**Desktop diode laser engraver: product brief**

**Who and why**
- Hobbyists and small craft sellers want to engrave and cut wood, leather and card at home.
- We are a consumer brand. A contract maker builds the machine, and customers look after it with hand tools.
- Volume: 20,000 a year.

**What it must do**
- Engrave an area of 410 × 400 mm on flat stock.
- Take stock from paper up to 30 mm thick, with focus set by hand.
- Use a blue laser source rated at 5 W, with a spot no wider than 0.1 mm.
- Move at 100 mm/s in both directions.
- Find its own starting point after switching on.
- Blow air at the spot from a supplied pump rated at 30 l/min.
- Show the whole working area to the computer through a camera above it. The user sets the camera's height and reach without tools.
- Let the user watch the spot from the front with stray laser light cut down.

**Limits**
- Table space: 700 mm front to rear by 650 mm wide. The pump, hose and leads may lie beside it, and the camera's support may overhang.
- Mass: 6 kg at most, with pump and camera.
- The frame bears 490 N (50 kg) if someone leans on it or stacks goods on it.
- The user can clean or change whatever smoke fouls at the laser's outlet with hand tools.

**Connections**
- Outside adapter: 12 V, 5 A (60 W), with a 5.5 × 2.1 mm barrel plug.
- Jobs arrive by USB-B. The camera has its own USB-C connection.
- One switch cuts all power from the adapter.

**Environment**
- Dry indoor rooms, with smoke and soot near the work.

# The design

## What the area and the table demand

A bed that travels would not fit the table space, so the work lies still and the laser moves. Homing uses 1.8 mm of each axis, so the stops must stand at least 412 × 402 mm apart. The load cases are 490 N on the frame, a moving gantry of about 2.3 kg with its head (estimate), and soot on everything near the spot.

| Choice | Taken | Alternative | Why it loses |
|---|---|---|---|
| Layout | Gantry over fixed work | Bed that travels | A 410 mm bed moving 410 mm needs 820 mm; 700 is allowed |
| Drive | Toothed belts, 40 mm a turn | Screws of 8 mm lead | 100 mm/s means 750 rpm instead of 150, where a 12 V stepper has less torque |
| Side guides | Wheels in the frame beams | Two separate rails | About 0.7 kg more, and two rails to align 490 mm apart |
| Carriage guide | 12 mm rail, 45.4 mm block | The same wheels, 61 mm apart | Another preload to set by hand, and V-slots in the gantry beam would cut into the metal that its dowels need |
| Front-to-rear drive | One motor and a cross shaft | Two motors | A second driver is needed, and the gantry can be pushed askew with power off |

## A frame that is also the track

Four 20 mm square extrusions make a frame of 560 × 510 mm, its top 80 mm above the table. The side beams have V-slots above and below. Two acetal wheels run on top of each and one beneath. An eccentric spacer at the lower wheel sets the preload.

If all 490 N rests on the middle of one side beam, the moment is 490 × 560 / 4 = 68,600 N·mm. The slotted section has a second moment of about 7,100 mm⁴, so the stress is 68,600 × 10 / 7,100 = 97 MPa. 6063-T6 yields at about 170 MPa. The feet are bent from 2 mm sheet. One foot with the full load sees 490 / 112 mm² = 4.4 MPa of direct stress.

## Keeping both ends of the gantry together

One NEMA 17 stepper on the right end plate turns two 20-tooth pulleys, the left one through a 5 mm shaft. Each belt lies open in its beam's upper slot and loops over its pulley.

- Force: 0.28 N·m / 6.37 mm = 44 N holding; I count on 29 N in motion.
- Need: 2.3 kg × 1 m/s² = 2.3 N, plus friction.
- Twist: if the left belt takes 14.5 N, the shaft's 453 mm free length lets that end lag by 0.06 mm, about one spot width. At 1 m/s² the belt's share is about 1 N and the lag under 0.01 mm.

Two dowels square each end plate on the gantry beam. The upper one enters a slot, so the distance between the dowels need not be exact.

## Getting 400 mm between the wheel nuts

The carriage block runs 403.6 mm between two stop screws. At either end the 56 mm carriage plate passes behind the wheel nuts by 0.9 mm, and the 45 mm focus slide stops 1.2 mm short of the bolt tips. A slide 48 mm wide would hit them.

A second stepper of the same type drives the carriage with a 1000 mm closed belt. The idler's bolt moves in a slot for tension.

## Focus, light and air at the head

The focus lies 50 mm under the head's shell. Two thumb screws lock a slide with 48 mm of travel, which puts the focus from 6 mm below the table to 42 mm above it. A tongue in a milled slot keeps the head upright.

The lenses image a 35 µm emitting stripe at 50/30, giving 0.058 mm. The diode takes 4.5 V × 2.94 A = 13.2 W. With 5 W leaving as light, about 8 W enters the brass holder and finned shell, which a 40 mm fan cools.

Air enters beside the beam and leaves through a 3 mm nozzle, 15 mm above the focus. A glass window keeps smoke off the lenses. At 30 l/min the elbow's 2.5 mm bore sees 500,000 / 4.9 = 102,000 mm/s, or 102 m/s. The 0.7 kg pump stands on the table, where it shakes the frame less.

A red polycarbonate hood covers the front and sides, apart from a notch for the air elbow, and ends 12 to 13.5 mm above the work.

## A camera that stays out of the way

A post on the rear beam carries a sliding block, and a boom slides through the block. Each has one knob. As set, the farthest corner is 317 mm from the lens axis, so a 120° lens must stand at least 317 / tan 60° = 183 mm above the work. It stands 418 mm above the table. With the gantry parked at the rear, only the head hides a patch.

## Pieces at 20,000 a year

| Pieces | Material | Process | What it asks of the shape |
|---|---|---|---|
| Frame and gantry beams, post, boom, slider, head shell, focus slide | 6063-T6 | Extrude, saw, drill or mill | One section along the length |
| Belt clamp | 6063-T6 | Extrude, drill, tap | The belt's groove runs lengthwise |
| Feet, end and inner plates, brackets, carriage plate, tee plates, clamp bar | 5052-H32 | Stamp; bend where needed | Flat outlines, rounded corners; close fits milled or reamed |
| Spacers, idler post, coupling, nozzle | 6061-T6 | Turn; slit, drill and tap the coupling | Round forms |
| Air block | 6061-T6 | Saw, drill, tap | Square bar |
| Wheels | Acetal | Turn | Tread and bearing seats in one chucking |
| Eccentrics | Stainless 303 | Turn, drill | Hexagon bar |
| Cross shaft | Stainless 304 | Grind | Plain rod |
| Diode holder | Brass C360 | Turn, bore | Round seats |
| Box cover | Steel DC01 | Stamp, fold, powder coat | Corner reliefs |
| Hood, head cover | PC | Mould | The hood's shut-off edges lean 3° |
| Rod caps | ABS | Mould | Flat plate |
| Circuit boards | FR4 | Place parts, reflow; then solder the pinned sockets | Flat outline |

Motors, guide, belts, pulleys, bearings, optics, fan, camera, switches, pump and fasteners are bought.

## Leads, hose and power

The motor, laser and carriage-switch leads leave the control box through one grip. They lie in a slack loop on the table, then rise beside the 10 mm hose to the gantry. Limit-switch plugs differ from the 12 V plugs, so they cannot be swapped with them.

The laser head takes 1.5 A, the pump 1.25 A and the logic about 0.25 A. That leaves 2 A, or 24 W, for the two motors.

## Building and servicing it

1. Build the wheels onto the end plates, then the gantry with rail, motors and shaft.
2. Build the head and control box separately.
3. Join the rear and side beams, roll the gantry on from the front, and close the frame with the front beam.
4. Thread the belts, then fit head, switches, hose, leads and mast.

For cleaning, two thumb screws release the hood, and the nozzle unscrews. Four M2 screws release the air block with its window and leave the diode undisturbed.

## Check against the brief

| Target | Verdict |
|---|---|
| 410 × 400 mm | Met: 412 × 401.8 mm after homing |
| Stock to 30 mm | Met: focus reaches 42 mm; the lowest gantry plate is at 37 mm |
| 5 W source | Met: rated 5 W; power at the work to be tested |
| Spot 0.1 mm | To be tested; 0.06 mm calculated |
| 100 mm/s | To be tested: of 29 N, speeding up takes 2.3 N, which leaves 26.7 N for friction and the hose's drag, still to be measured |
| Own starting point | Met: a limit switch on each driven axis |
| Air, 30 l/min pump | Met as a rating; flow at the nozzle to be tested |
| Whole area in the camera's view | Missed in one picture: the head hides a patch; a second picture, with the carriage at the other end, shows it; the view through the enclosure's window is to be tested |
| Camera set without tools | Met: one knurled knob for height, one for reach |
| Stray light | Missed: light escapes through the 12 to 13.5 mm under the hood, so users need goggles until the enclosure asked for below is made; how much the hood itself cuts is to be tested |
| 700 × 650 mm | To be checked with the enclosure asked for below: 599 × 567 mm without it, over the belts' tails and the motor; the moving hose needs 56 mm more width inside, which leaves 27 mm |
| 6 kg | Missed by about 0.2 kg with the enclosure: about 5.4 kg without it (5.26 kg of pieces and 0.1 kg of hose and leads), and 0.8 kg for 1 m² of cloth and windows (250 mm high) at 0.5 kg/m² with 0.3 kg of rods and switch (estimates) |
| 490 N | Met: 97 MPa at worst, with 3.7 mm of sag while the load is on |
| 12 V, 60 W | To be tested with both motors running |
| Sockets, one power switch | Met: 5.5 × 2.1 mm jack, USB-B, and USB-C in the camera's post; a 6 A rocker switches the adapter's 5 A |
| Cleaning with hand tools | Met: hood and nozzle unscrew, and a 1.5 mm key frees the window's block |
| Smoke and soot | Lenses sealed behind the window; wear of the open rail, wheels and fan is to be tested |
| 20,000 a year | Not shown: the processes suit series work, but the contract maker's time per machine and the cost are to be worked out |

A hazard and a weak spot I don't accept:
- The open frame has no lid or interlock: the power switch is the only stop, and users need goggles. Before release it must get an enclosure that stops 455 nm light, made of coated glass cloth and kept below the camera's boom to save weight, with orange windows for eye and camera, and a lid switch that cuts the diode's supply. The model still lacks this enclosure, its windows and the lid switch. To be worked out are the lid and its switch's place, light-tight passages for mast, hose and leads, a way out for the smoke, the windows' density at 455 nm, and where to save 0.2 kg.
- At the right end of travel the hose passes the side beam by 0.4 mm and may rub. A slimmer hose and barb must widen that gap before release.

Weak spots I accept:
- There are no encoders, so a lost step spoils the job until the next homing.
- The boom may be lowered only with the gantry at the front.

design.py (build123d, millimetres) builds the pieces and their assembly, and ends with product, the parts list, where each made piece names the folder of its shop programs. Its other words: bodies: what moves as one, the first standing still; joins: how the copies of a body hold; joints: a tree, each at 0 in the pose drawn; stops: copies that meet at the end of a range; couples: gears, screws, belts and cables; followers: pushed along until they touch; cables: drawn only; order: each copy with the way it comes from, and how far; show: about six seconds of the product at work; beside: lies by the product; carries: the load of its use; yearly: how many are made in a year; spec: the ratings, loads, sizes and flows of such a product; drives: what moves each axis; tools: tool points with their payload. Part 1 of 3:

FILE: design.py
"""Open-frame diode laser engraver with air assist and camera mast.

+x runs from the front (control box) to the rear, +y from the right side to the left, z up.
The machine's Y axis is x here, and its X axis is y.
"""

import math
from functools import cache

from build123d import *


UP, DOWN = (0, 0, 1), (0, 0, -1)
REAR, FRONT = (1, 0, 0), (-1, 0, 0)
LEFT, RIGHT = (0, 1, 0), (0, -1, 0)
BOTH = (-1, 1)
BASE = (Align.CENTER, Align.CENTER, Align.MIN)
CUT = Mode.SUBTRACT

PITCH = {2: 0.4, 2.5: 0.45, 3: 0.5, 4: 0.7, 5: 0.8, 8: 0.75, 9: 0.5}  # ISO metric: coarse to M5, fine above
CLEAR = {2: 2.4, 2.5: 2.9, 3: 3.4, 4: 4.5, 5: 5.5}  # ISO 273 medium
DRILL_POINT = 118
SINK_D = 6.8  # takes an ISO 10642 M3 head
LEAD_IN = 0.3
STANDOFF_D = 4.2  # hole for M3 self-clinching standoffs and nuts
BOARD_T = 1.6

# Frame
FRAME_L, FRAME_W, FRAME_H = 560, 510, 80
BEAM = 20
BEAM_Z = FRAME_H - BEAM / 2
SIDE_Y, CROSS_X = (FRAME_W - BEAM) / 2, (FRAME_L - BEAM) / 2
CROSS_L = FRAME_W - 2 * BEAM
BEAM_R, CORE_D = 0.5, 4.2
SLOT_MOUTH, SLOT_FLOOR, SLOT_LIP = 4.6, 3.5, 8.2
V_SLOT = [(SLOT_MOUTH, 10), (3.1, 8.5), (3.1, SLOT_LIP), (5.5, SLOT_LIP), (5.5, 6.2), (3.1, SLOT_FLOOR)]  # 20 series V-slot, half
BEAM_VOID = [(5, -3.4), (7.7, -6.3), (7.7, 6.3), (5, 3.4)]
BEAM_END_CHAMFER = 1.5  # clears the inside of the foot's bend
SIDE_END_THREAD, CROSS_END_THREAD = 7.2, 12
RULE_L, TICK_DEPTH, TICK_L = 450, 0.2, (2, 3, 4)  # millimetres, fives, tens
SIDE_RULE_ZERO, FRONT_RULE_ZERO = -214, -232

# Feet: a leg is measured from the inside of the corner
FOOT_T, FOOT_BEND_R = 2, 2
FOOT_LEG, FOOT_WAIST, BOX_FOOT_LEG = 46, 14, 146
FOOT_SCREW_IN = 6
FOOT_HOLE_D, FOOT_HOLE = 4, (25, 16)
BELT_SLOT, BELT_SLOT_Z = (7, 2), 76
FOOT_SCREW_X, FOOT_SCREW_Y = FRAME_L / 2 - FOOT_LEG + FOOT_SCREW_IN, FRAME_W / 2 - FOOT_LEG + FOOT_SCREW_IN
BOX_SCREW_Y = -FRAME_W / 2 + BOX_FOOT_LEG - FOOT_SCREW_IN

# Control box: the cover is measured from the middle of its front, x to the left and y up
BOX_W, BOX_H, BOX_D, BOX_T, BOX_BEND_R = 114, 76, 29, 1, 1
BOX_Y, BOX_Z = -183, FRAME_H - BOX_H / 2
BOX_FRONT = -FRAME_L / 2 - FOOT_T - BOX_D
BOX_LIP, BOX_RELIEF, BOX_EAR, BOX_GAP = 12, 0.5, 3.5, 0.2
BOX_SCREWS = [(s * 50.5, h) for s in BOTH for h in (-25, 10)]
PORT_DEPTH = 11.5
USB_X, JACK_X, ROCKER_X = 16, -5, -28.5
ROCKER = (13.6, 8.8)  # KCD11 cut-out
PORTS = [(USB_X, 13, 12), (JACK_X, 10, 11), (ROCKER_X, *ROCKER)]  # USB-B, 5.5 mm jack, rocker switch
VENT_L, VENT_W, VENT_PITCH, VENTS = 16, 3, 6, 7
FRONT_VENTS_AT, SIDE_VENTS_Y = (-25, -24), 6
GROMMET_D, GROMMET_Y = 14, -26
GROMMET_BORE, GRIP_BORE, BUNDLE_R = 10, 6.6, 2.15
MAIN_BOARD, MAIN_BOARD_Z, MAIN_NOTCH = (86, 68), 43, (17, 15)
MAIN_HOLES = [(-39, 30), (-5.2, 30), (39, 11), (-39, -30), (39, -30)]
MAIN_STANDOFF = 12
SOCKET_ROW = -29.5
MAIN_SOCKETS = {"laser": (3, -5), "X motor": (4, 7.5), "Y motor": (4, 21.5)}  # JST XH: poles and place
LIMIT_SOCKETS = {"X switch": -16.5, "Y switch": -28}  # JST PH, so that no switch's plug fits the laser's 12 V socket
PUMP_SOCKET, SWITCH_PADS, SWITCH_PAD_PITCH = (37, -20), (27, 7), 4.8
XH_PITCH, XH_H = 2.5, 9.8
PH_PITCH, PH_H = 2, 8
STEP_DRIVER, STEP_DRIVER_PINS, STEP_DRIVER_CHIP = (20.3, 15.2), (17.78, 12.7), (5, 5, 0.9)  # A4988 carrier: board, span of its pins, chip
STEP_DRIVERS, HEADER_H = {"X": (-9.5, -17.5), "Y": (12, -17.5)}, 2.5  # pin 1 of each
HEAT_SINK = 10  # a finned cube on each chip

# Belts and motors
BELT_W, BELT_PITCH, BELT_BACK, BELT_TOOTH = 6, 2, 0.6, 0.75  # GT2
BELT_T = BELT_BACK + BELT_TOOTH
BELT_TAIL = 6
BELT_SQUEEZE = 0.3  # in the clamp and under the screws
PULLEY_TEETH, PULLEY_R, PULLEY_L, PULLEY_D = 20, 6.1, 16, 16
PULLEY_HUB, PULLEY_FACE = 7.5, 7
PULLEY_MID = PULLEY_HUB + PULLEY_FACE / 2
TRAVEL_PER_TURN = PULLEY_TEETH * BELT_PITCH
IDLER_L, IDLER_D = 9, 18
MOTOR_W, MOTOR_L, MOTOR_HOLES, MOTOR_PILOT, MOTOR_SHAFT = 42.3, 34, 31, 22, 34  # NEMA 17
MOTOR_THREAD = 5
SHAFT_D, SHAFT_FLAT = 5, 2
AXLE_D = 4.99  # ground to slide through the pulley and the bearing
COUPLING_D, COUPLING_L, COUPLING_SLIT = 16, 20, 1.5
COUPLING_SCREW_X, COUPLING_SCREW_Z, COUPLING_SEAT, COUPLING_POCKET = 5.2, 5, 3, 5

# Gantry: plates are measured from its middle, heights from the table
GANTRY_X = 45
WHEEL_D, WHEEL_W, WHEEL_RIB, WHEEL_RIB_D = 24, 10.2, 1, 14
WHEEL_PRELOAD = 0.06  # set by the eccentrics
WHEEL_CROWN = 2 * (SLOT_MOUTH - 2 + WHEEL_PRELOAD)
WHEEL_SPAN, WHEEL_RISE = 61, 20
WHEEL_BEARING = (5, 8.5, 8.52, 16, 5)
SHAFT_BEARING, SHAFT_FLANGE = (5, 6.9, 7.3, 11, 5), (12.5, 1)  # F685
WHEEL_SEAT_D, SHAFT_SEAT_D = 15.95, 10.99
HUB_W = 2 * WHEEL_BEARING[4] + WHEEL_RIB
SPACER_D, SPACER_BORE, LONG_SPACER, SHORT_SPACER = 8, 5.2, 10, 5.5
WASHER_M5 = (10, 5.3, 1)  # ISO 7089; under the wheel bolts' heads it keeps their tips out of the head's way
ECCENTRIC, ECCENTRIC_AF, ECCENTRIC_D, ECCENTRIC_BOSS, ECCENTRIC_NOSE = 0.6, 10, 7.5, 2.5, 1.5
UPPER_WHEEL_Z, LOWER_WHEEL_Z = BEAM_Z + WHEEL_RISE, BEAM_Z - WHEEL_RISE
WHEELS = [(-WHEEL_SPAN / 2, UPPER_WHEEL_Z), (WHEEL_SPAN / 2, UPPER_WHEEL_Z), (ECCENTRIC, LOWER_WHEEL_Z)]
PLATE_T, INNER_T = 4, 2
PLATE_Y = SIDE_Y + HUB_W / 2 + LONG_SPACER
INNER_Y = SIDE_Y - HUB_W / 2 - SHORT_SPACER
GANTRY_L, GANTRY_Z = 2 * PLATE_Y, 179
GANTRY_TOP = GANTRY_Z + BEAM / 2
GANTRY_VOIDS = [(-2.5, 5.2, 10, 4), (4, -5.2, 7, 4)]
DOWELS, DOWEL_D, DOWEL_L, DOWEL_PROUD = [(s * 5.5, s * 6) for s in BOTH], 3, 8, 2  # they square each end plate on the beam
DOWEL_SEAT, DOWEL_HOLE = (2.98, 7), (3.03, 2.8)  # reamed, across and deep: tight in the beam, sliding in the plate
DOWEL_SLOT_L = 4  # the upper dowel enters a slot along the line of the two, which takes up the scatter of their distance
GANTRY_END_SCREWS, SPARE_HOLE_Y = (-5, 5), 237
SHAFT_Z, X_AXIS_Z = 127.5, 153.5
SHAFT_L = 495
KEEPER_X = 8.8  # two screw heads hold the flange of the shaft's bearing down
LOBE_R = 12
X_BELT_L, X_MOTOR_Y, IDLER_TAKE_UP = 1000, -237, 6
IDLER_Y = X_MOTOR_Y + (X_BELT_L - TRAVEL_PER_TURN) / 2
MOTOR_BRACKET_SCREWS, IDLER_BRACKET_SCREWS = (-8, 14), (-17, 2)
IDLER_POST_D, IDLER_POST_L, IDLER_POST_NOSE = 14, 19, 3  # wide enough to bridge the slot
X_BELT_X = BEAM / 2 - IDLER_POST_L - IDLER_L / 2
CLIPS_Y, CLIP_W, CLIP_T, CLIP_RISE = (-170, -80), 10, 1.2, 16
HOSE_D = 10

# Guide, MGN12H
RAIL_L, RAIL_W, RAIL_H, RAIL_PITCH, RAIL_HOLES, RAIL_POCKET = 480, 12, 8, 25, 19, 4.5
RAIL_Z, RAIL_SEAT = 175, 1  # it lies in a rebate of the beam, against the shoulder
RAIL_X = RAIL_SEAT - BEAM / 2
BLOCK_L, BLOCK_W, BLOCK_H, BLOCK_HOLES = 45.4, 27, 13, 20
BLOCK_THREAD, STOP_D, STOP_SLEEVE = 3.5, 8, 5
STOP_Y = 228.5  # the rail is ordered with its stops' holes outside the pitch, which leaves 400 after homing
RAIL_SCREWS_Y = [-STOP_Y, *[(k - RAIL_HOLES // 2) * RAIL_PITCH for k in range(1, RAIL_HOLES - 1)], STOP_Y]

# Carriage
CARRIAGE_Y = 3
CARRIAGE_W, CARRIAGE_T, CARRIAGE_Z = 56, 3, (59, 207)
CARRIAGE_BACK = GANTRY_X + RAIL_X - BLOCK_H
TIE_SLOT, TIE_SLOT_Z = (42, 3.5), 197
THUMB_Y, THUMB_Z, THUMB_SLOT_Z = 19, 82, (63, 137)
MIDDLE_SLOT_W, MIDDLE_SLOT_Z = 9, (63, 127)
TONGUE_H, TONGUE_GAP, TONGUE_PLAY = 2.5, 6, 0.05  # the tongue runs in the left thumb screw's slot, above and below the screw
FOCUS_DOWN, FOCUS_UP = 11, 37
TONGUE_W, TONGUE_Z = CLEAR[4] - TONGUE_PLAY, (THUMB_SLOT_Z[0] + FOCUS_DOWN, THUMB_SLOT_Z[1] - FOCUS_UP)
CLAMP_SCREWS = [(s * 6, z) for s in BOTH for z in (134, 142.5)]
CLAMP_W, CLAMP_D, CLAMP_BOTTOM, CLAMP_BAR_T, CLAMP_BAR_SCREW = 20, 19, 131, 3, 15.5
CLAMP_FLOOR = X_AXIS_Z - PULLEY_R - BELT_BACK
CLAMP_TOP = CLAMP_FLOOR + BELT_T - BELT_SQUEEZE
CLAMP_GROOVE_X, CLAMP_GROOVE_W = GANTRY_X + X_BELT_X - CARRIAGE_BACK, BELT_W + 0.4
SLIDE_W = 45  # narrower than the carriage plate, so that it passes the wheel nuts
SLIDE_T, SLIDE_L, SLIDE_Z, SLIDE_RELIEF = 5, 60, 70, (28, 2)
SLIDE_SCREWS_Z = (100, 122)

# Laser head
HEAD, SHELL_L, SHELL_Z = 40, 75, 55
HEAD_X = CARRIAGE_BACK - CARRIAGE_T - SLIDE_T - HEAD / 2
SHELL_CORE, SHELL_BORE = 18, 8
FIN_GAPS = [(0, 3.2), *[(s * x, w) for s in BOTH for x, w in ((3.9, 2.2), (7.3, 2.2), (11, 2.8))]]
FAN_H, FAN_HOLES, FAN_GAP, COVER_GAP, COVER_T = 20, 32, 5, 10, 2.5  # 40 mm fan
HEAD_SPACER_D = 5.5
FAN_Z = SHELL_Z + SHELL_L
DRIVER_Z = FAN_Z + FAN_H + FAN_GAP
COVER_Z = DRIVER_Z + BOARD_T + COVER_GAP
DRIVER_SOCKET_Y, COVER_NOTCH = -15.5, (14, 9)
WIRE_PADS_Y, DIODE_PAD_PITCH = 17.5, 4.6
FAN_PLUG, FAN_PLUG_X = (5.9, 7.6, 4.8), 8.6  # JST PH, side entry
WIRE_GROOVE, SLEEVE_D = 3.8, 4  # the diode's wires are drawn up through the bore; their sleeve is pinched in this groove, under the fan
HOLDER_D, HOLDER_SEAT, HOLDER_PLAY, HOLDER_BORE = 14, 30, 0.03, 7  # the play is filled with heat paste
HOLDER_SPIGOT, HOLDER_SCREW_Z = 1.5, 20  # its end centres the air block; a set screw holds it in the shell
DIODE_D, DIODE_SEAT_D, DIODE_FLANGE, DIODE_SEAT = 9, 8.96, 1.5, 1.6  # 9 mm can; its flange lies sunk, and no screw loads it
HOLDER_Z, HOLDER_L = SHELL_Z - HOLDER_SPIGOT, HOLDER_SEAT + HOLDER_SPIGOT
DIODE_Z = HOLDER_Z + HOLDER_L - DIODE_SEAT + DIODE_FLANGE
BARREL_D, BARREL_L, BARREL_Z, BARREL_SEAT = 9, 24.5, 54, (9.2, 26.5)
LENS_D, LENS_T, APERTURE = 6.4, 1.5, 5.4
# A collimator of f 6 and cylinder lenses of f -3 and f 15 give the slow axis f 30. The last lens, f 50, images the 35 um stripe as 0.06 mm.
# Height in the barrel, radius of the curved face, whether that face is a cylinder, and the way that it looks
LENSES = {"collimator": (22.5, 3.6, False, DOWN), "spreading": (17.5, -1.6, True, UP), "cylinder": (5.5, 7.8, True, DOWN), "focus": (1.5, 26, False, UP)}
AIR_BLOCK, AIR_BLOCK_H, AIR_BORE, AIR_SCREWS, AIR_PORT_Z = 18, 16, 7.3, 13, 9.3
AIR_Z, AIR_RECESS = SHELL_Z - AIR_BLOCK_H, HOLDER_SPIGOT + 0.2
WINDOW_D, WINDOW_T, SEAL_GAP = 12, 1, 0.8
WINDOW_SEAT = HOLDER_SPIGOT + WINDOW_T + SEAL_GAP
NOZZLE_THREAD, NOZZLE_STUB, NOZZLE_TAP = 8, 6.3, 7.5
NOZZLE_D, NOZZLE_COLLAR, NOZZLE_L, NOZZLE_TIP, NOZZLE_MOUTH = 11, 5, 19, 4.4, 3
NOZZLE_BORES = [(5.5, 12), (4, 16)]  # across, and depth below the collar; they stay 0.5 clear of the beam all round
NOZZLE_NECK, NOZZLE_NECK_L, SEAL_BORE = 7, 1.3, 8.6
SEAL_LEAD, SEAL_LEAD_ANGLE, NOZZLE_LAND = 0.8, 20, 8.5  # lead-in for the ring, ISO 3601-2; the nozzle's land keeps the ring beyond it
SEAL_MOUTH, SEAL_DEPTH = SEAL_BORE + 2 * SEAL_LEAD * math.tan(math.radians(SEAL_LEAD_ANGLE)), SEAL_LEAD + NOZZLE_NECK_L
ELBOW_REACH, ELBOW_RISE = 18.8, 16
ELBOW_STUB, ELBOW_BORE, ELBOW_HEX, ELBOW_SWIVEL = 5, 2.5, (9, 3), (5, 4.5)
GASKET_D, GASKET_T, GASKET_GAP = 6.8, 0.6, 0.5  # free, and squeezed in the stud's recess
SHIELD_H, SHIELD_EAR, SHIELD_T, SHIELD_SPREAD = 36.5, 13.5, 2.2, 0.6
SHIELD_LEAN = 3  # of the edges along which the mould's halves shut on each other
SHIELD_FRONT, SHIELD_EAR_FRONT, SHIELD_BACK = SHIELD_T - HEAD / 2, -19, 9  # its front is flush with the shell's
SHIELD_SCREW, SHIELD_NOTCH = (-15.5, 7), (-12, -25, -2)
FOCUS = 50

# Limit switches
BRACKET_T = 2
SWITCH_BOARD, SWITCH_HOLES = (26, 20), [(-12.5, -5), (-12.5, 5)]
SWITCH_BODY, SWITCH_BODY_Y = (6.5, 12.8, 5.8), -3.5
# The lever trips after 7 of its 12 degrees, 0.6 or more before the hard stop. Homing at 25 mm/s stops within 0.3, and backs off 1.
SWITCH_Z, LEVER_PIVOT, LEVER_L, LEVER_ANGLE, LEVER_HUB = BOARD_T + SWITCH_BODY[2] / 2, (0.7, -9), 12, 12, 0.6
Y_BRACKET_X, Y_SWITCH_X, Y_STANDOFF = (-256, -229), -232.4, 6
Y_BRACKET_LEG, Y_BRACKET_SLOT = 24, 4
Y_BRACKET_Z = FRAME_H + 1.5  # the inside of its bend clears the beam's edge
Y_SWITCH_Y = SIDE_Y + 2
X_SWITCH_SETTING = 2  # a slot under the screw head sets where the switch trips
X_BRACKET_Y, X_BRACKET_SCREW_Y, X_SWITCH_Y, X_SWITCH_Z, X_STANDOFF = (236, 259), 250, 231.3, 203, 10

# Camera mast
ROD, ROD_R, POST_L, BOOM_L, CAP_T = (20, 15), 1.2, 399, 397, 2
ROD_GROOVES, ROD_GROOVE = (-4.5, -1.5, 1.5, 4.5), (1, 0.4)
CAP_SCREWS = [(2, -4), (2, 4)]
BOOM_TIP, BOOM_Y, BOOM_Z = -35, -17.5, 430
SLIDER, SLIDER_Y, SLIDER_PLAY, SLIDER_RELIEF = (32, 43, 30), -8.5, 0.4, 0.3
TEE_T, TEE_W, TEE_STEM, TEE_TOP, TEE_FOOT = 2, 96, 20, 157, 61
TEE_BEAM_SCREWS, TEE_POST_SCREWS = (-36, 36), (100, 150)
CAMERA, CAMERA_AT, CAMERA_SCREWS, CAMERA_POCKET = (32, 11, 7), 28, (-12, 12), (34, 12, 3)
CAMERA_LENS_D, USB_SOCKET_Z = 9, 188
USB_POCKET, USB_POCKET_DEPTH = (18, 10, 3), 9

# Air pump
PUMP_AT = (-234, -343, 0)
PUMP_AXIS_Z, PUMP_NIPPLE, PUMP_CORD = 34, (-65, 0, 56), (-68, 36, 10)
PUMP_SEAM, PUMP_HOOD_Z, PUMP_LID_X = 0.6, 43, -73
PUMP_PLUG, PUMP_PLUG_AT = (7.5, 16, 6), (-301, -275, 0)

X_HALF_TRAVEL = STOP_Y - STOP_D / 2 - BLOCK_L / 2
Y_HOME = Y_BRACKET_X[1] + WHEEL_SPAN / 2 + math.sqrt((WHEEL_D / 2) ** 2 - (UPPER_WHEEL_Z - Y_BRACKET_Z - BRACKET_T) ** 2)


# ---------------------------------------------------------------- helpers


def on(point, way, x_way=None):
    """A place at the point, its z along the way."""
    return Location(Plane(point, x_dir=x_way, z_dir=way))


def across(side):
    return (0, side, 0)


def mirrored(half):
    """Closes the right half of an outline, or a list of circles, about x = 0."""
    return [*half, *[(-x, *rest) for x, *rest in reversed(half) if x]]


def square(pitch):
    return [(s * pitch / 2, t * pitch / 2) for s in BOTH for t in BOTH]


def oblong(x0, x1, y0, y1, r):
    return [(x0, y0, r), (x1, y0, r), (x1, y1, r), (x0, y1, r)]


def upright_slot(x, ends, width):
    return x, sum(ends) / 2, ends[1] - ends[0], width, 90


def tangent(a, b):
    """Where the line from circle a to circle b touches each. A positive radius is passed anticlockwise."""
    heading = math.atan2(b[1] - a[1], b[0] - a[0]) - math.asin((b[2] - a[2]) / math.dist(a[:2], b[:2]))
    return [Vector(x + r * math.sin(heading), y - r * math.cos(heading)) for x, y, r in (a, b)]


def round_circles(circles):
    """The corners (x, y, radius) of the outline that runs from circle to circle."""
    runs = [tangent(a, b) for a, b in zip(circles, circles[1:] + circles[:1])]
    corners = []
    for (p, q), (u, v), circle in zip(runs[-1:] + runs, runs, circles):
        corner = p + (q - p) * ((u - p).cross(v - u).Z / (q - p).cross(v - u).Z)
        corners.append((corner.X, corner.Y, abs(circle[2])))
    return corners


def outline(corners):
    """A sketch from corners (x, y) and rounded corners (x, y, radius)."""
    with BuildSketch() as sketch:
        with BuildLine():
            Polyline(*[c[:2] for c in corners], close=True)
        make_face()
        for x, y, r in (c for c in corners if len(c) > 2 and c[2]):
            fillet(sketch.vertices().sort_by_distance((x, y, 0))[0], r)
    return sketch.sketch


def blank(corners, holes=(), slots=()):
    """An outline less round holes (x, y, d) and slots (x, y, length, width, angle)."""
    with BuildSketch() as sketch:
        add(outline(corners))
        for x, y, d in holes:
            with Locations((x, y)):
                Circle(d / 2, mode=CUT)
        for x, y, length, width, angle in slots:
            with Locations((x, y)):
                SlotOverall(length, width, rotation=angle, mode=CUT)
    return sketch.sketch


def turned(profile):
    """A solid of revolution about z from points (radius, z)."""
    with BuildPart() as part:
        with BuildSketch(Plane.XZ):
            Polygon(*profile, align=None)
        revolve(axis=Axis.Z)
    return part.part


def point_length(d):
    return d / 2 / math.tan(math.radians(DRILL_POINT / 2))


def tap_drill_depth(m, depth):
    return depth + 2 * PITCH[m]


def tapped(m, depth):
    """A blind thread that goes down from z = 0, with its pilot hole."""
    core, floor = m - PITCH[m], tap_drill_depth(m, depth)
    return turned([(0, 0), (m / 2, 0), (m / 2, -depth), (core / 2, -depth), (core / 2, -floor), (0, -floor - point_length(core))])


def drilled(d, depth):
    """A blind hole that goes down from z = 0, and ends in the drill's point."""
    return turned([(0, 0), (d / 2, 0), (d / 2, -depth), (0, -depth - point_length(d))])


def sunk(m, d, depth):
    """A countersunk clearance hole that goes down from z = 0."""
    r = CLEAR[m] / 2
    return turned([(0, 0), (d / 2, 0), (r, r - d / 2), (r, -depth), (0, -depth)])


def sleeve_profile(d, bore, length, edge=LEAD_IN):
    r, b = d / 2, bore / 2
    return [(b, 0), (r - edge, 0), (r, edge), (r, length - edge), (r - edge, length), (b, length)]


def ring(d, bore, length):
    with BuildPart() as part:
        Cylinder(d / 2, length, align=BASE)
        Hole(bore / 2)
    return part.part


def angle(first, second, t, r):
    """Sheet bent once about z. Its legs run along +x and +y from the inside corner; each is (corners, holes, slots) in (reach, z)."""
    low, high = first[0][0][1], first[0][-1][1]
    with BuildPart() as part:
        extrude(Plane.XZ * blank(*first), t, dir=RIGHT)
        extrude(Plane.YZ * blank(*second), t, dir=FRONT)
        with BuildSketch(Plane.XY.offset(low)):
            with Locations((r, r)):
                Circle(r + t)
                Circle(r, mode=CUT)
                Rectangle(r + t, r + t, align=Align.MAX, mode=Mode.INTERSECT)
        extrude(amount=high - low)
    return part.part


# ---------------------------------------------------------------- frame


def beam_section():
    """V-slots above and below, closed sides, and a core that takes an M5 tap."""
    with BuildSketch() as sketch:
        RectangleRounded(BEAM, BEAM, BEAM_R)
        Circle(CORE_D / 2, mode=CUT)
        with PolarLocations(0, 2):
            add(outline(mirrored(V_SLOT)), mode=CUT)
            add(outline([(*c, 0.5) for c in BEAM_VOID]), mode=CUT)
    return sketch.sketch


def cross_section():
    """The same section with its slots to the front and rear."""
    return beam_section().rotate(Axis.Z, 90)


def tick_length(k):
    return TICK_L[2] if k % 10 == 0 else TICK_L[1] if k % 5 == 0 else TICK_L[0]


def rule(zero, side):
    """The V-cut ticks of a rule along the top edge of a beam, on that side."""
    ticks = []
    for k in range(RULE_L + 1):
        vee = [(zero + k + u, side * BEAM / 2, BEAM / 2 + v) for u, v in ((-2 * TICK_DEPTH, TICK_DEPTH), (0, -TICK_DEPTH), (2 * TICK_DEPTH, TICK_DEPTH))]
        ticks.append(Solid.extrude(Face(Wire.make_polygon(vee)), (0, -side * tick_length(k), 0)))
    return Compound(ticks)


def beam_ends(length):
    return [on((s * length / 2, 0, 0), (s, 0, 0)) for s in BOTH]


def side_beam(side):
    with BuildPart() as part:
        extrude(Plane.YZ * beam_section(), FRAME_L / 2, both=True)
        with Locations(*beam_ends(FRAME_L)):
            Hole(5 / 2, SIDE_END_THREAD)
        for x, d in ((CROSS_X, CLEAR[5]), (FOOT_SCREW_X, 5)):
            with Locations(*[on((s * x, 0, 0), LEFT) for s in BOTH]):
                Hole(d / 2, BEAM)
        with BuildSketch():
            with Locations(*[(s * FRAME_L / 2, side * BEAM / 2) for s in BOTH]):
                RegularPolygon(BEAM_END_CHAMFER, 4)
        extrude(amount=BEAM, both=True, mode=CUT)
    return part.part


def make_right_beam():
    return side_beam(-1)


def make_left_beam():
    with BuildPart() as part:
        add(side_beam(1))
        add(rule(SIDE_RULE_ZERO, -1), mode=CUT)
    return part.part


def make_rear_beam():
    with BuildPart() as part:
        extrude(Plane.YZ * cross_section(), CROSS_L / 2, both=True)
        with Locations(*beam_ends(CROSS_L)):
            Hole(5 / 2, CROSS_END_THREAD)
    return part.part


def make_front_beam():
    with BuildPart() as part:
        add(make_rear_beam())
        add(rule(FRONT_RULE_ZERO, 1), mode=CUT)
    return part.part


def foot_leg(length, belt, holes=((*FOOT_HOLE, FOOT_HOLE_D),), waist=FOOT_WAIST):
    """A leg of a foot: wide at the beam, swept in below it."""
    edge = [(length - waist + 1, 0, 2), (length - waist - 1.5, 36, 70), (length, 65, 6), (length, FRAME_H, 3)]
    screws = [(reach, BEAM_Z, CLEAR[5]) for reach in (BEAM / 2, length - FOOT_SCREW_IN)]
    slots = [(BEAM / 2, BELT_SLOT_Z, *BELT_SLOT, 0)] if belt else []
    return [(FOOT_BEND_R, 0), *edge, (FOOT_BEND_R, FRAME_H)], [*screws, *holes], slots


BOX_FOOT_HOLES = [
    *[(FRAME_W / 2 + BOX_Y + x, BOX_Z + y, CLEAR[3]) for x, y in BOX_SCREWS],
    *[(FRAME_W / 2 + BOX_Y - x, MAIN_BOARD_Z + y, STANDOFF_D) for x, y in MAIN_HOLES],
]
FOOT = foot_leg(FOOT_LEG, True), foot_leg(FOOT_LEG, False)
OTHER_FOOT = FOOT[::-1]
BOX_FOOT = foot_leg(FOOT_LEG, False), foot_leg(BOX_FOOT_LEG, True, BOX_FOOT_HOLES, 10)


def make_foot():
    return angle(*FOOT, FOOT_T, FOOT_BEND_R)


def make_rear_left_foot():
    return angle(*OTHER_FOOT, FOOT_T, FOOT_BEND_R)


def make_box_foot():
    return angle(*BOX_FOOT, FOOT_T, FOOT_BEND_R)


# ---------------------------------------------------------------- control box

BOX_BEND = BOX_BEND_R + BOX_T
BOX_SIDE_H = BOX_H - 2 * (BOX_T + BOX_GAP)
FRONT_VENTS = [(FRONT_VENTS_AT[0] + (k - VENTS // 2) * VENT_PITCH, FRONT_VENTS_AT[1]) for k in range(VENTS)]
SIDE_VENTS = [SIDE_VENTS_Y + (k - VENTS // 2) * VENT_PITCH for k in range(VENTS)]


def make_box_cover():
    w, h, t, r = BOX_W / 2, BOX_H / 2, BOX_T, BOX_BEND_R
    sides = mirrored([(w, 0, BOX_BEND), (w, BOX_D, BOX_BEND), (w - BOX_LIP, BOX_D), (w - BOX_LIP, BOX_D - t), (w - t, BOX_D - t, r), (w - t, t, r)])
    top_and_bottom = mirrored([(h, 0, BOX_BEND), (h, BOX_D), (h - t, BOX_D), (h - t, t, r)])
    with BuildPart() as part:
        extrude(Plane.XZ * outline(sides), h - BOX_BEND - BOX_RELIEF, both=True)
        extrude(Plane.YZ * outline(top_and_bottom), w - BOX_BEND - BOX_RELIEF, both=True)
        # The flanges widen past their bends and close the corners.
        with Locations(*[(0, s * (h - t / 2), BOX_EAR) for s in BOTH]):
            Box(BOX_W, t, BOX_D - BOX_EAR, align=BASE)
        with Locations(*[(s * (w - t / 2), 0, BOX_EAR) for s in BOTH]):
            Box(t, BOX_SIDE_H, BOX_D - 2 * BOX_EAR, align=BASE)
        with BuildSketch():
            with Locations(*FRONT_VENTS):
                SlotOverall(VENT_L, VENT_W, rotation=90)
        extrude(amount=t, mode=CUT)
        with BuildSketch(Plane.YZ):
            with Locations(*[(y, BOX_D / 2) for y in SIDE_VENTS]):
                SlotOverall(VENT_L, VENT_W, rotation=90)
            with Locations((GROMMET_Y, BOX_D / 2)):
                Circle(GROMMET_D / 2)
        extrude(amount=w, both=True, mode=CUT)
        with BuildSketch(Plane.XZ.offset(-h)):
            for x, length, width in PORTS:
                with Locations((x, PORT_DEPTH)):
                    RectangleRounded(length, width, t / 2)
        extrude(amount=t, mode=CUT)
        with Locations(*[(x, y, BOX_D) for x, y in BOX_SCREWS]):
            Hole(STANDOFF_D / 2, t)
    return part.part


MAIN_OUTLINE = [
    (-MAIN_BOARD[0] / 2, -MAIN_BOARD[1] / 2), (MAIN_BOARD[0] / 2, -MAIN_BOARD[1] / 2), (MAIN_BOARD[0] / 2, MAIN_NOTCH[1]),
    (MAIN_NOTCH[0] + 2, MAIN_NOTCH[1]), (MAIN_NOTCH[0], MAIN_NOTCH[1] + 2), (MAIN_NOTCH[0], MAIN_BOARD[1] / 2), (-MAIN_BOARD[0] / 2, MAIN_BOARD[1] / 2),
]
BOARD_HOLE_D, SOCKET_MOUTH = 3.2, MAIN_BOARD[1] / 2 + 1.5
JACK_PINS = [(x - JACK_X, SOCKET_MOUTH - y, 1.6) for x, y in ((0, 13.7), (0, 7.7), (-4.7, 10.7))]  # PJ-102AH
USB_PEGS = [(s * 6 - USB_X, SOCKET_MOUTH - 10.3, 2.3) for s in BOTH]  # USB-B
STEP_DRIVER_PLACES = [(x + STEP_DRIVER_PINS[0] / 2, y + STEP_DRIVER_PINS[1] / 2) for x, y in STEP_DRIVERS.values()]
SWITCH_WIRES = [(SWITCH_PADS[0] + s * SWITCH_PAD_PITCH / 2, SWITCH_PADS[1], 1.5) for s in BOTH]


def make_main_board():
    with BuildPart() as part:
        extrude(blank(MAIN_OUTLINE, [*[(*p, BOARD_HOLE_D) for p in MAIN_HOLES], *JACK_PINS, *USB_PEGS, *SWITCH_WIRES]), BOARD_T, dir=UP)
    return part.part


# ---------------------------------------------------------------- gantry

END_PLATE = round_circles(mirrored([(0, LOWER_WHEEL_Z, 13), (46, 48, -32), (WHEEL_SPAN / 2, UPPER_WHEEL_Z, LOBE_R), (189, 181, -170), (14.5, GANTRY_TOP - 4, 4)]))
PLATE_WINDOW = round_circles(mirrored([(0, 100, 22), (17.5, 95, 4), (0, 112, -20)]))
INNER_WAIST, INNER_LOBE = (33, 54, -18), (WHEEL_SPAN / 2, UPPER_WHEEL_Z + 1, LOBE_R - 1)  # the flank between them is the rear stop
INNER_PLATE = round_circles(mirrored([(0, LOWER_WHEEL_Z, LOBE_R), INNER_WAIST, INNER_LOBE, (0, 157, -60)]))
PLATE_HOLES = [
    *[(x, z, 5.2) for x, z in WHEELS[:2]],
    (0, LOWER_WHEEL_Z, ECCENTRIC_D + 0.1),
    *[(x, GANTRY_Z, CLEAR[4]) for x in GANTRY_END_SCREWS],
]
INNER_HOLES = [*[(x, z, 5.2) for x, z in WHEELS[:2]], (ECCENTRIC, LOWER_WHEEL_Z, 6)]
MOTOR_SEAT_D = MOTOR_PILOT + 0.2
RIGHT_PLATE_HOLES = [*PLATE_HOLES, (0, SHAFT_Z, MOTOR_SEAT_D), *[(x, SHAFT_Z + y, CLEAR[3]) for x, y in square(MOTOR_HOLES)]]
KEEPERS = [(s * KEEPER_X, SHAFT_Z) for s in BOTH]
DOWEL_LINE = math.degrees(math.atan2(DOWELS[1][1] - DOWELS[0][1], DOWELS[1][0] - DOWELS[0][0]))


def dowel_seats():
    """The hole sets an end plate's place, and the slot's flanks its angle."""
    with BuildSketch() as sketch:
        with Locations((0, GANTRY_Z)):
            with Locations(DOWELS[0]):
                Circle(DOWEL_HOLE[0] / 2)
            with Locations(DOWELS[1]):
                SlotOverall(DOWEL_SLOT_L, DOWEL_HOLE[0], rotation=DOWEL_LINE)
    return sketch.sketch


def make_right_plate():
    with BuildPart() as part:
        extrude(blank(END_PLATE, RIGHT_PLATE_HOLES), PLATE_T, dir=UP)
        extrude(outline(PLATE_WINDOW), PLATE_T, dir=UP, mode=CUT)
        extrude(dowel_seats(), DOWEL_HOLE[1], dir=UP, mode=CUT)
    return part.part


def make_left_plate():
    with BuildPart() as part:
        extrude(blank(END_PLATE, PLATE_HOLES), PLATE_T, dir=UP)
        extrude(outline(PLATE_WINDOW), PLATE_T, dir=UP, mode=CUT)
        with Locations((0, SHAFT_Z)):
            Hole(SHAFT_SEAT_D / 2)
        with Locations(*KEEPERS):
            Hole(4 / 2)
        extrude(Plane.XY.offset(PLATE_T) * dowel_seats(), DOWEL_HOLE[1], dir=DOWN, mode=CUT)
    return part.part


def make_inner_plate():
    with BuildPart() as part:
        extrude(blank(INNER_PLATE, INNER_HOLES), INNER_T, dir=UP)
    return part.part


# The gantry beam lies along y, its rail toward -x. Each list: thread, depth, places.
GANTRY_REAR_Y = [*[X_MOTOR_Y + y for y in MOTOR_BRACKET_SCREWS], *CLIPS_Y, *[IDLER_Y + y for y in IDLER_BRACKET_SCREWS]]
GANTRY_THREADS = [
    (3, 6, [on((RAIL_X, y, RAIL_Z - GANTRY_Z), FRONT) for y in RAIL_SCREWS_Y]),
    (4, 7.5, [on((BEAM / 2, y, 0), REAR) for y in GANTRY_REAR_Y]),
    (4, 11.2, [on((0, y, BEAM / 2), UP) for y in (X_BRACKET_SCREW_Y, SPARE_HOLE_Y)]),
    (4, 7.5, [on((x, s * PLATE_Y, 0), across(s)) for s in BOTH for x in GANTRY_END_SCREWS]),
]
GANTRY_DOWELS = [on((x, s * PLATE_Y, z), across(s)) for s in BOTH for x, z in DOWELS]


def gantry_section():
    with BuildSketch() as sketch:
        RectangleRounded(BEAM, BEAM, BEAM_R)
        with Locations((RAIL_X, RAIL_Z - GANTRY_Z + RAIL_W / 2)):
            Rectangle(RAIL_SEAT, BEAM, align=Align.MAX, mode=CUT)
        for x, z, w, h in GANTRY_VOIDS:
            with Locations((x, z)):
                RectangleRounded(w, h, 1, mode=CUT)
    return sketch.sketch


def make_gantry_beam():
    with BuildPart() as part:
        extrude(Plane.XZ * gantry_section(), GANTRY_L / 2, both=True)
        for m, depth, places in GANTRY_THREADS:
            with Locations(*places):
                add(tapped(m, depth), mode=CUT)
        with Locations(*GANTRY_DOWELS):
            add(drilled(*DOWEL_SEAT), mode=CUT)
    return part.part


MOTOR_BRACKET = oblong(-21.5, 21.5, X_AXIS_Z - 21.5, GANTRY_TOP - 3, 3)
MOTOR_BRACKET_HOLES = [(0, X_AXIS_Z, MOTOR_SEAT_D), *[(y, GANTRY_Z, CLEAR[4]) for y in MOTOR_BRACKET_SCREWS]]
MOTOR_BRACKET_SINKS = [on((x, X_AXIS_Z + y, 0), DOWN) for x, y in square(MOTOR_HOLES)]
IDLER_BRACKET = [(-15, X_AXIS_Z - 9, 4), (12, X_AXIS_Z - 9, 4), (12, GANTRY_TOP - 3, 3), (-25, GANTRY_TOP - 3, 3), (-25, GANTRY_Z - 9, 6)]
IDLER_BRACKET_HOLES = [(y, GANTRY_Z, CLEAR[4]) for y in IDLER_BRACKET_SCREWS]
IDLER_BRACKET_SLOTS = [(0, X_AXIS_Z, 5.2 + IDLER_TAKE_UP, 5.2, 0)]


def make_motor_bracket():
    with BuildPart() as part:
        extrude(blank(MOTOR_BRACKET, MOTOR_BRACKET_HOLES), PLATE_T, dir=UP)
        with Locations(*MOTOR_BRACKET_SINKS):
            add(sunk(3, SINK_D, PLATE_T), mode=CUT)
    return part.part


def make_idler_bracket():
    with BuildPart() as part:
        extrude(blank(IDLER_BRACKET, IDLER_BRACKET_HOLES, IDLER_BRACKET_SLOTS), PLATE_T, dir=UP)
    return part.part


def make_wheel():
    r, w, seat, rib = WHEEL_D / 2, WHEEL_W / 2, WHEEL_SEAT_D / 2, WHEEL_RIB / 2
    half = [(WHEEL_RIB_D / 2, rib), (seat, rib), (seat, w - LEAD_IN), (seat + LEAD_IN, w), (r - w + WHEEL_CROWN / 2, w), (r, WHEEL_CROWN / 2)]
    with BuildPart() as part:
        with BuildSketch(Plane.XZ):
            Polygon(*half, *[(x, -z) for x, z in reversed(half)], align=None)
        revolve(axis=Axis.Z)
    return part.part


def make_long_spacer():
    return turned(sleeve_profile(SPACER_D, SPACER_BORE, LONG_SPACER))


def make_short_spacer():
    return turned(sleeve_profile(SPACER_D, SPACER_BORE, SHORT_SPACER))


def make_idler_post():
    """Its foot stands across the bracket's slot, and its nose bears on the idler's hub."""
    r, nose, bore, shoulder = IDLER_POST_D / 2, SPACER_D / 2, SPACER_BORE / 2, IDLER_POST_L - IDLER_POST_NOSE
    with BuildPart() as part:
        with BuildSketch(Plane.XZ):
            Polygon((bore, 0), (r - LEAD_IN, 0), (r, LEAD_IN), (r, shoulder - LEAD_IN), (r - LEAD_IN, shoulder), (nose, shoulder),
                    (nose, IDLER_POST_L - LEAD_IN), (nose - LEAD_IN, IDLER_POST_L), (bore, IDLER_POST_L), align=None)
        revolve(axis=Axis.Z)
    return part.part


def make_eccentric():
    """Its boss turns in the end plate and lifts the lower wheel against the beam."""
    with BuildPart() as part:
        with BuildSketch():
            RegularPolygon(ECCENTRIC_AF / 2, 6, major_radius=False)
        extrude(amount=LONG_SPACER - ECCENTRIC_NOSE)
        with Locations((0, 0, -ECCENTRIC_BOSS)):
            Cylinder(ECCENTRIC_D / 2, ECCENTRIC_BOSS + LONG_SPACER, align=BASE)
        chamfer(part.edges().filter_by(GeomType.CIRCLE).sort_by(Axis.Z)[0], LEAD_IN)
        with Locations((ECCENTRIC, 0)):
            Hole(5.1 / 2)
    return part.part


def make_cross_shaft():
    with BuildPart() as part:
        Cylinder(AXLE_D / 2, SHAFT_L, align=BASE)
        chamfer(part.edges().filter_by(GeomType.CIRCLE), 0.5)
    return part.part


COUPLING_SEATS = [on((COUPLING_SCREW_X, COUPLING_SEAT, COUPLING_L / 2 + s * COUPLING_SCREW_Z), LEFT) for s in BOTH]


def make_coupling():
    """Slit along one side; two M2.5 screws draw it shut on the shafts."""
    with BuildPart() as part:
        add(turned(sleeve_profile(COUPLING_D, SHAFT_D, COUPLING_L)))
        Box(COUPLING_D, COUPLING_SLIT, COUPLING_L, align=(Align.MIN, Align.CENTER, Align.MIN), mode=CUT)
        with Locations(*COUPLING_SEATS):
            Cylinder(COUPLING_POCKET / 2, COUPLING_D, align=BASE, mode=CUT)
            Hole(CLEAR[2.5] / 2, COUPLING_SEAT)
            Hole(2.5 / 2, COUPLING_D)
    return part.part


# ---------------------------------------------------------------- carriage

CARRIAGE = oblong(-CARRIAGE_W / 2, CARRIAGE_W / 2, *CARRIAGE_Z, 2)
CARRIAGE_HOLES = [*[(y, RAIL_Z + z, CLEAR[3]) for y, z in square(BLOCK_HOLES)], *[(y, z, CLEAR[3]) for y, z in CLAMP_SCREWS]]
GUIDE_SLOT = upright_slot(THUMB_Y, THUMB_SLOT_Z, CLEAR[4])
PLAIN_SLOTS = [(0, TIE_SLOT_Z, *TIE_SLOT, 0), upright_slot(0, MIDDLE_SLOT_Z, MIDDLE_SLOT_W), upright_slot(-THUMB_Y, THUMB_SLOT_Z, CLEAR[4])]


def make_carriage_plate():
    with BuildPart() as part:
        extrude(blank(CARRIAGE, CARRIAGE_HOLES, [*PLAIN_SLOTS, GUIDE_SLOT]), CARRIAGE_T, dir=UP)
    return part.part

CLAMP_SECTION = [
    (0, CLAMP_BOTTOM), (CLAMP_D, CLAMP_BOTTOM), (CLAMP_D, CLAMP_TOP), (CLAMP_GROOVE_X + CLAMP_GROOVE_W / 2, CLAMP_TOP), (CLAMP_GROOVE_X + CLAMP_GROOVE_W / 2, CLAMP_FLOOR),
    (CLAMP_GROOVE_X - CLAMP_GROOVE_W / 2, CLAMP_FLOOR), (CLAMP_GROOVE_X - CLAMP_GROOVE_W / 2, CLAMP_TOP), (0, CLAMP_TOP),
]
CLAMP_THREAD, CLAMP_THREADS = 6.5, [on((0, y, z), FRONT) for y, z in CLAMP_SCREWS]
CLAMP_BAR_SCREWS = [(CLAMP_BAR_SCREW, s * 6) for s in BOTH]
CLAMP_BAR = oblong(0.5, CLAMP_D + 1, -CLAMP_W / 2, CLAMP_W / 2, 2)


def make_belt_clamp():
    with BuildPart() as part:
        extrude(Plane.XZ * outline(CLAMP_SECTION), CLAMP_W / 2, both=True)
        with Locations(*CLAMP_THREADS):
            add(tapped(3, CLAMP_THREAD), mode=CUT)
        with Locations(*[(x, y, CLAMP_TOP) for x, y in CLAMP_BAR_SCREWS]):
            Hole(CLEAR[3] / 2)
    return part.part


def make_clamp_bar():
    with BuildPart() as part:
        extrude(outline(CLAMP_BAR), CLAMP_BAR_T, dir=UP)
        with Locations(*CLAMP_BAR_SCREWS):
            Hole(3 / 2)
    return part.part


# The slide lies flat: x across, y up from its lower end, z from the head toward the carriage plate.
SLIDE_FLOOR = SLIDE_T - SLIDE_RELIEF[1]
SLIDE_SECTION = mirrored([(SLIDE_W / 2, 0), (SLIDE_W / 2, SLIDE_T), (SLIDE_RELIEF[0] / 2, SLIDE_T), (SLIDE_RELIEF[0] / 2, SLIDE_FLOOR)])
SLIDE_THUMBS = [(s * THUMB_Y, THUMB_Z - SLIDE_Z) for s in BOTH]
SLIDE_SINKS = [(0, z - SLIDE_Z) for z in SLIDE_SCREWS_Z]


def make_focus_slide():
    """A channel that clears the carriage's screw heads, with a tongue that keeps the head upright and ends its travel."""
    x, z, length, width, turn = upright_slot(THUMB_Y, TONGUE_Z, TONGUE_W)
    with BuildPart() as part:
        extrude(Plane.XZ * outline(SLIDE_SECTION), SLIDE_L, dir=LEFT)
        with BuildSketch(Plane.XY.offset(SLIDE_T)):
            with Locations((x, z - SLIDE_Z)):
                SlotOverall(length, width, rotation=turn)
            with Locations(SLIDE_THUMBS[1]):
                Rectangle(2 * width, TONGUE_GAP, mode=CUT)
        extrude(amount=TONGUE_H)
        with Locations(*SLIDE_THUMBS):
            Hole(4 / 2)
        with Locations(*[(x, y, SLIDE_FLOOR) for x, y in SLIDE_SINKS]):
            add(sunk(3, SINK_D, SLIDE_FLOOR), mode=CUT)
    return part.part


# ---------------------------------------------------------------- laser head

SHELL_THREADS = [
    (3, 8, [on((x, y, SHELL_L), UP) for x, y in square(FAN_HOLES)]),
    (3, 6.5, [on((HEAD / 2, 0, z - SHELL_Z), REAR) for z in SLIDE_SCREWS_Z]),
    (3, 5, [on((SHIELD_SCREW[0], s * HEAD / 2, SHIELD_SCREW[1]), across(s)) for s in BOTH]),
]
AIR_SCREW_THREAD = 5
HOLDER_SCREW = on((HEAD / 2, 0, HOLDER_SCREW_Z), REAR)


def shell_section():
    with BuildSketch() as sketch:
        RectangleRounded(HEAD, HEAD, 1)
        Circle(SHELL_BORE / 2, mode=CUT)
        for x, gap in FIN_GAPS:
            with Locations((x, HEAD / 2), (x, -HEAD / 2)):
                SlotOverall(HEAD - SHELL_CORE, gap, rotation=90, mode=CUT)
    return sketch.sketch


def make_head_shell():
    with BuildPart() as part:
        extrude(shell_section(), SHELL_L)
        Hole(HOLDER_D / 2, HOLDER_SEAT)
        with Locations(HOLDER_SCREW):
            Hole(4 / 2, HEAD / 2)
        with Locations(*[on((x, y, 0), DOWN) for x, y in square(AIR_SCREWS)]):
            add(tapped(2, AIR_SCREW_THREAD), mode=CUT)
        for m, depth, places in SHELL_THREADS:
            with Locations(*places):
                add(tapped(m, depth), mode=CUT)
        with Locations((0, 0, SHELL_L)):
            Box(WIRE_GROOVE, HEAD / 2, SLEEVE_D, align=(Align.CENTER, Align.MIN, Align.MAX), mode=CUT)
    return part.part


def make_diode_holder():
    r, seat = (HOLDER_D - HOLDER_PLAY) / 2, HOLDER_L - DIODE_SEAT
    with BuildPart() as part:
        add(turned(sleeve_profile(2 * r, HOLDER_BORE, HOLDER_L)))
        with Locations(on((0, 0, 0), DOWN)):
            add(drilled(*BARREL_SEAT), mode=CUT)
        with Locations((0, 0, seat)):
            Cylinder(DIODE_SEAT_D / 2, DIODE_SEAT, align=BASE, mode=CUT)
    return part.part


def make_air_block():
    """It seats on the shell, centred by the holder's end. The window shuts its top, so that the air from the side port leaves by the nozzle."""
    with BuildPart() as part:
        Box(AIR_BLOCK, AIR_BLOCK, AIR_BLOCK_H, align=BASE)
        Hole(AIR_BORE / 2)
        Hole(NOZZLE_THREAD / 2, NOZZLE_TAP)
        Hole(SEAL_BORE / 2, SEAL_DEPTH)
        Cone(SEAL_MOUTH / 2, SEAL_BORE / 2, SEAL_LEAD, align=BASE, mode=CUT)
        with Locations((0, 0, AIR_BLOCK_H)):
            Hole(WINDOW_D / 2 + 0.1, WINDOW_SEAT)
            add(turned([(0, 0), (HOLDER_D / 2 + LEAD_IN, 0), (HOLDER_D / 2, -LEAD_IN), (HOLDER_D / 2, -AIR_RECESS), (0, -AIR_RECESS)]), mode=CUT)
        with Locations(*square(AIR_SCREWS)):
            Hole(CLEAR[2] / 2)
        with Locations(on((0, -AIR_BLOCK / 2, AIR_PORT_Z), RIGHT)):
            Hole(5 / 2, AIR_BLOCK / 2)
    return part.part


def make_nozzle():
    thread, neck, land, mouth = NOZZLE_THREAD / 2, NOZZLE_NECK / 2, NOZZLE_LAND / 2, NOZZLE_MOUTH / 2
    with BuildPart() as part:
        with BuildSketch(Plane.XZ):
            Polygon((mouth, -NOZZLE_L), (NOZZLE_TIP / 2, -NOZZLE_L), (NOZZLE_D / 2, -NOZZLE_COLLAR), (NOZZLE_D / 2, 0), (land, 0), (land, SEAL_LEAD), (neck, SEAL_LEAD),
                    (neck, SEAL_DEPTH), (thread, SEAL_DEPTH), (thread, NOZZLE_STUB - 0.5), (thread - 0.5, NOZZLE_STUB), (mouth, NOZZLE_STUB), align=None)
        revolve(axis=Axis.Z)
        with Locations((0, 0, NOZZLE_STUB)):
            for d, depth in NOZZLE_BORES:
                add(drilled(d, NOZZLE_STUB + depth), mode=CUT)
    return part.part


def shield_plan(wall):
    """Seen from above: the shield's outside, or with no wall the room in it. It widens toward the rear."""
    half, front = HEAD / 2 + wall, SHIELD_FRONT - wall
    return outline([(x, y, *r) for y, x, *r in mirrored([(half + SHIELD_SPREAD, SHIELD_BACK), (half, front, 0.8 + wall)])])


def shield_flare(start, end=SHIELD_BACK):
    """How far a leaning edge moves outward between two places along x."""
    return (end - start) * math.tan(math.radians(SHIELD_LEAN))


def shield_notch():
    x, low, high = SHIELD_NOTCH
    return Plane.XZ * outline([(x, low, 4), (SHIELD_BACK, low - shield_flare(x)), (SHIELD_BACK, high + shield_flare(x)), (x, high, 4)])


def shield_envelope():
    lower_edge = [(x, -SHIELD_H - shield_flare(-HEAD / 2, x)) for x in (-HEAD, SHIELD_BACK)]
    side = [*lower_edge, (SHIELD_BACK, SHIELD_EAR + shield_flare(SHIELD_EAR_FRONT)), (SHIELD_EAR_FRONT, SHIELD_EAR, 2), (SHIELD_EAR_FRONT, 0, 0.6), (-HEAD, -0.5)]
    with BuildPart() as part:
        extrude(shield_plan(SHIELD_T), HEAD, both=True)
        extrude(Plane.XZ * outline(side), HEAD, both=True, mode=Mode.INTERSECT)
    return part.part


def shield_moulding():
    """A red hood that slides on from the front. Two ears lie on the shell's sides, and the right wall is notched for the elbow."""
    with BuildPart() as part:
        add(shield_envelope())
        extrude(shield_plan(0), HEAD, both=True, mode=CUT)
        with Locations((0, 0, -0.5)):
            Box(2 * HEAD, HEAD, HEAD, align=BASE, mode=CUT)
        extrude(shield_notch(), HEAD, dir=RIGHT, mode=CUT)
    return part.part


def make_shield():
    with BuildPart() as part:
        add(shield_moulding())
        with Locations(on((SHIELD_SCREW[0], 0, SHIELD_SCREW[1]), LEFT)):
            Hole(CLEAR[3] / 2, HEAD)
    return part.part


def make_driver_board():
    with BuildPart() as part:
        Box(HEAD, HEAD, BOARD_T, align=BASE)
        with Locations(*square(FAN_HOLES)):
            Hole(BOARD_HOLE_D / 2)
    return part.part


def make_head_cover():
    with BuildPart() as part:
        with BuildSketch():
            RectangleRounded(HEAD, HEAD, 3)
            with Locations((0, -HEAD / 2)):
                RectangleRounded(COVER_NOTCH[0], 2 * COVER_NOTCH[1], 1.5, mode=CUT)
            with Locations(*square(FAN_HOLES)):
                Circle(CLEAR[3] / 2, mode=CUT)
        extrude(amount=COVER_T)
    return part.part


# ---------------------------------------------------------------- limit switch brackets


def bracket_leg(reach, span, holes, slots=()):
    return [(BRACKET_T, span[0]), (reach, span[0], 2), (reach, span[1], 2), (BRACKET_T, span[1])], holes, slots


Y_BRACKET = (
    bracket_leg(Y_BRACKET_LEG, Y_BRACKET_X, [], [(Y_BRACKET_Z - BEAM_Z + Y_BRACKET_SLOT / 2, -FOOT_SCREW_X, CLEAR[5] + Y_BRACKET_SLOT, CLEAR[5], 0)]),
    bracket_leg(BEAM + 2, Y_BRACKET_X, [(Y_SWITCH_Y + y - SIDE_Y + BEAM / 2, Y_SWITCH_X + x, STANDOFF_D) for x, y in SWITCH_HOLES]),
)
X_BRACKET = (
    bracket_leg(22, X_BRACKET_Y, [(X_SWITCH_Z + y - GANTRY_TOP - BRACKET_T, X_SWITCH_Y - x, STANDOFF_D) for x, y in SWITCH_HOLES]),
    bracket_leg(BEAM, X_BRACKET_Y, [], [(BEAM / 2, X_BRACKET_SCREW_Y, CLEAR[4] + X_SWITCH_SETTING, CLEAR[4], 90)]),
)


def make_y_switch_bracket():
    return angle(*Y_BRACKET, BRACKET_T, BRACKET_T)


def make_x_switch_bracket():
    return angle(*X_BRACKET, BRACKET_T, BRACKET_T)


# ---------------------------------------------------------------- camera mast

ROD_SLOT = [(10, -2.5), (10, 2.5), (8.5, 2.5), (8.5, 4.5), (5.5, 4.5), (5.5, -4.5), (8.5, -4.5), (8.5, -2.5)]
ROD_VOID_X, ROD_VOID_D = -4.7, 7.6  # round, so that it bears the clamp of the post's screws
CAP_THREAD, CAP_SINK_D = 7, 5.7
CAMERA_FLOOR = ROD[0] / 2 - CAMERA[2]


def rod_section():
    with BuildSketch() as sketch:
        RectangleRounded(*ROD, ROD_R)
        add(outline(ROD_SLOT), mode=CUT)
        with Locations((ROD_VOID_X, 0)):
            Circle(ROD_VOID_D / 2, mode=CUT)
        with Locations(*[(x, s * ROD[1] / 2) for x in ROD_GROOVES for s in BOTH]):
            Rectangle(ROD_GROOVE[0], 2 * ROD_GROOVE[1], mode=CUT)
    return sketch.sketch


POST_CAP_THREADS = [on((x, y, POST_L), UP) for x, y in CAP_SCREWS]
BOOM_CAP_THREADS = [on((x, y, z), way) for x, y in CAP_SCREWS for z, way in ((0, DOWN), (BOOM_L, UP))]


def make_post():
    with BuildPart() as part:
        extrude(rod_section(), POST_L)
        with Locations(*POST_CAP_THREADS):
            add(tapped(2.5, CAP_THREAD), mode=CUT)
        with Locations(*[on((0, 0, z - FRAME_H), REAR) for z in TEE_POST_SCREWS]):
            Hole(CLEAR[4] / 2, ROD[0])
        with BuildSketch(Plane.YZ.offset(ROD[0] / 2)):
            with Locations((0, USB_SOCKET_Z - FRAME_H)):
                RectangleRounded(*USB_POCKET, rotation=90)
        extrude(amount=-USB_POCKET_DEPTH, mode=CUT)
    return part.part


def make_boom():
    with BuildPart() as part:
        extrude(rod_section(), BOOM_L)
        with Locations(*BOOM_CAP_THREADS):
            add(tapped(2.5, CAP_THREAD), mode=CUT)
        with BuildSketch(Plane.YZ.offset(CAMERA_FLOOR)):
            with Locations((0, CAMERA_AT)):
                RectangleRounded(CAMERA_POCKET[1], CAMERA_POCKET[0], CAMERA_POCKET[2])
        extrude(amount=CAMERA[2], mode=CUT)
        with Locations(*[on((CAMERA_FLOOR, 0, CAMERA_AT + z), REAR) for z in CAMERA_SCREWS]):
            Hole(2 / 2, 6)
    return part.part


def make_rod_cap():
    with BuildPart() as part:
        with BuildSketch():
            RectangleRounded(*ROD, ROD_R)
        extrude(amount=CAP_T)
        with Locations(*[(x, y, CAP_T) for x, y in CAP_SCREWS]):
            add(sunk(2.5, CAP_SINK_D, CAP_T), mode=CUT)
    return part.part


# Each knob wedges its rod's two far edges into the window's bevelled corners, which takes up the play both ways
WINDOW_HALF, WINDOW_FLOOR = (ROD[0] + SLIDER_PLAY) / 2, ROD[1] / 2 + SLIDER_RELIEF
WINDOW_VEE = sum(ROD) / 2 - (2 - math.sqrt(2)) * ROD_R
POST_WINDOW = mirrored([(WINDOW_VEE - WINDOW_FLOOR, -WINDOW_FLOOR), (WINDOW_HALF, WINDOW_HALF - WINDOW_VEE), (WINDOW_HALF, ROD[1] / 2 + SLIDER_PLAY, 1)])
BOOM_WINDOW = [(-y, x, *r) for x, y, *r in POST_WINDOW]
KNOB_SEATS = [on((0, SLIDER_Y + s * SLIDER[1] / 2, 0), across(s)) for s in BOTH]


def slider_section():
    with BuildSketch() as sketch:
        with Locations((0, SLIDER_Y)):
            RectangleRounded(*SLIDER[:2], 2)
        add(outline(POST_WINDOW), mode=CUT)
    return sketch.sketch


def make_slider():
    with BuildPart() as part:
        extrude(slider_section(), SLIDER[2] / 2, both=True)
        with BuildSketch(Plane.YZ):
            with Locations((BOOM_Y, 0)):
                add(outline(BOOM_WINDOW))
        extrude(amount=SLIDER[0], both=True, mode=CUT)
        with Locations(*KNOB_SEATS):
            Hole(5 / 2, 8)
    return part.part


TEE = mirrored([(TEE_W / 2, TEE_FOOT, 4), (TEE_W / 2, FRAME_H + 1, 4), (TEE_STEM / 2, FRAME_H + 1, 3), (TEE_STEM / 2, TEE_TOP, 4)])
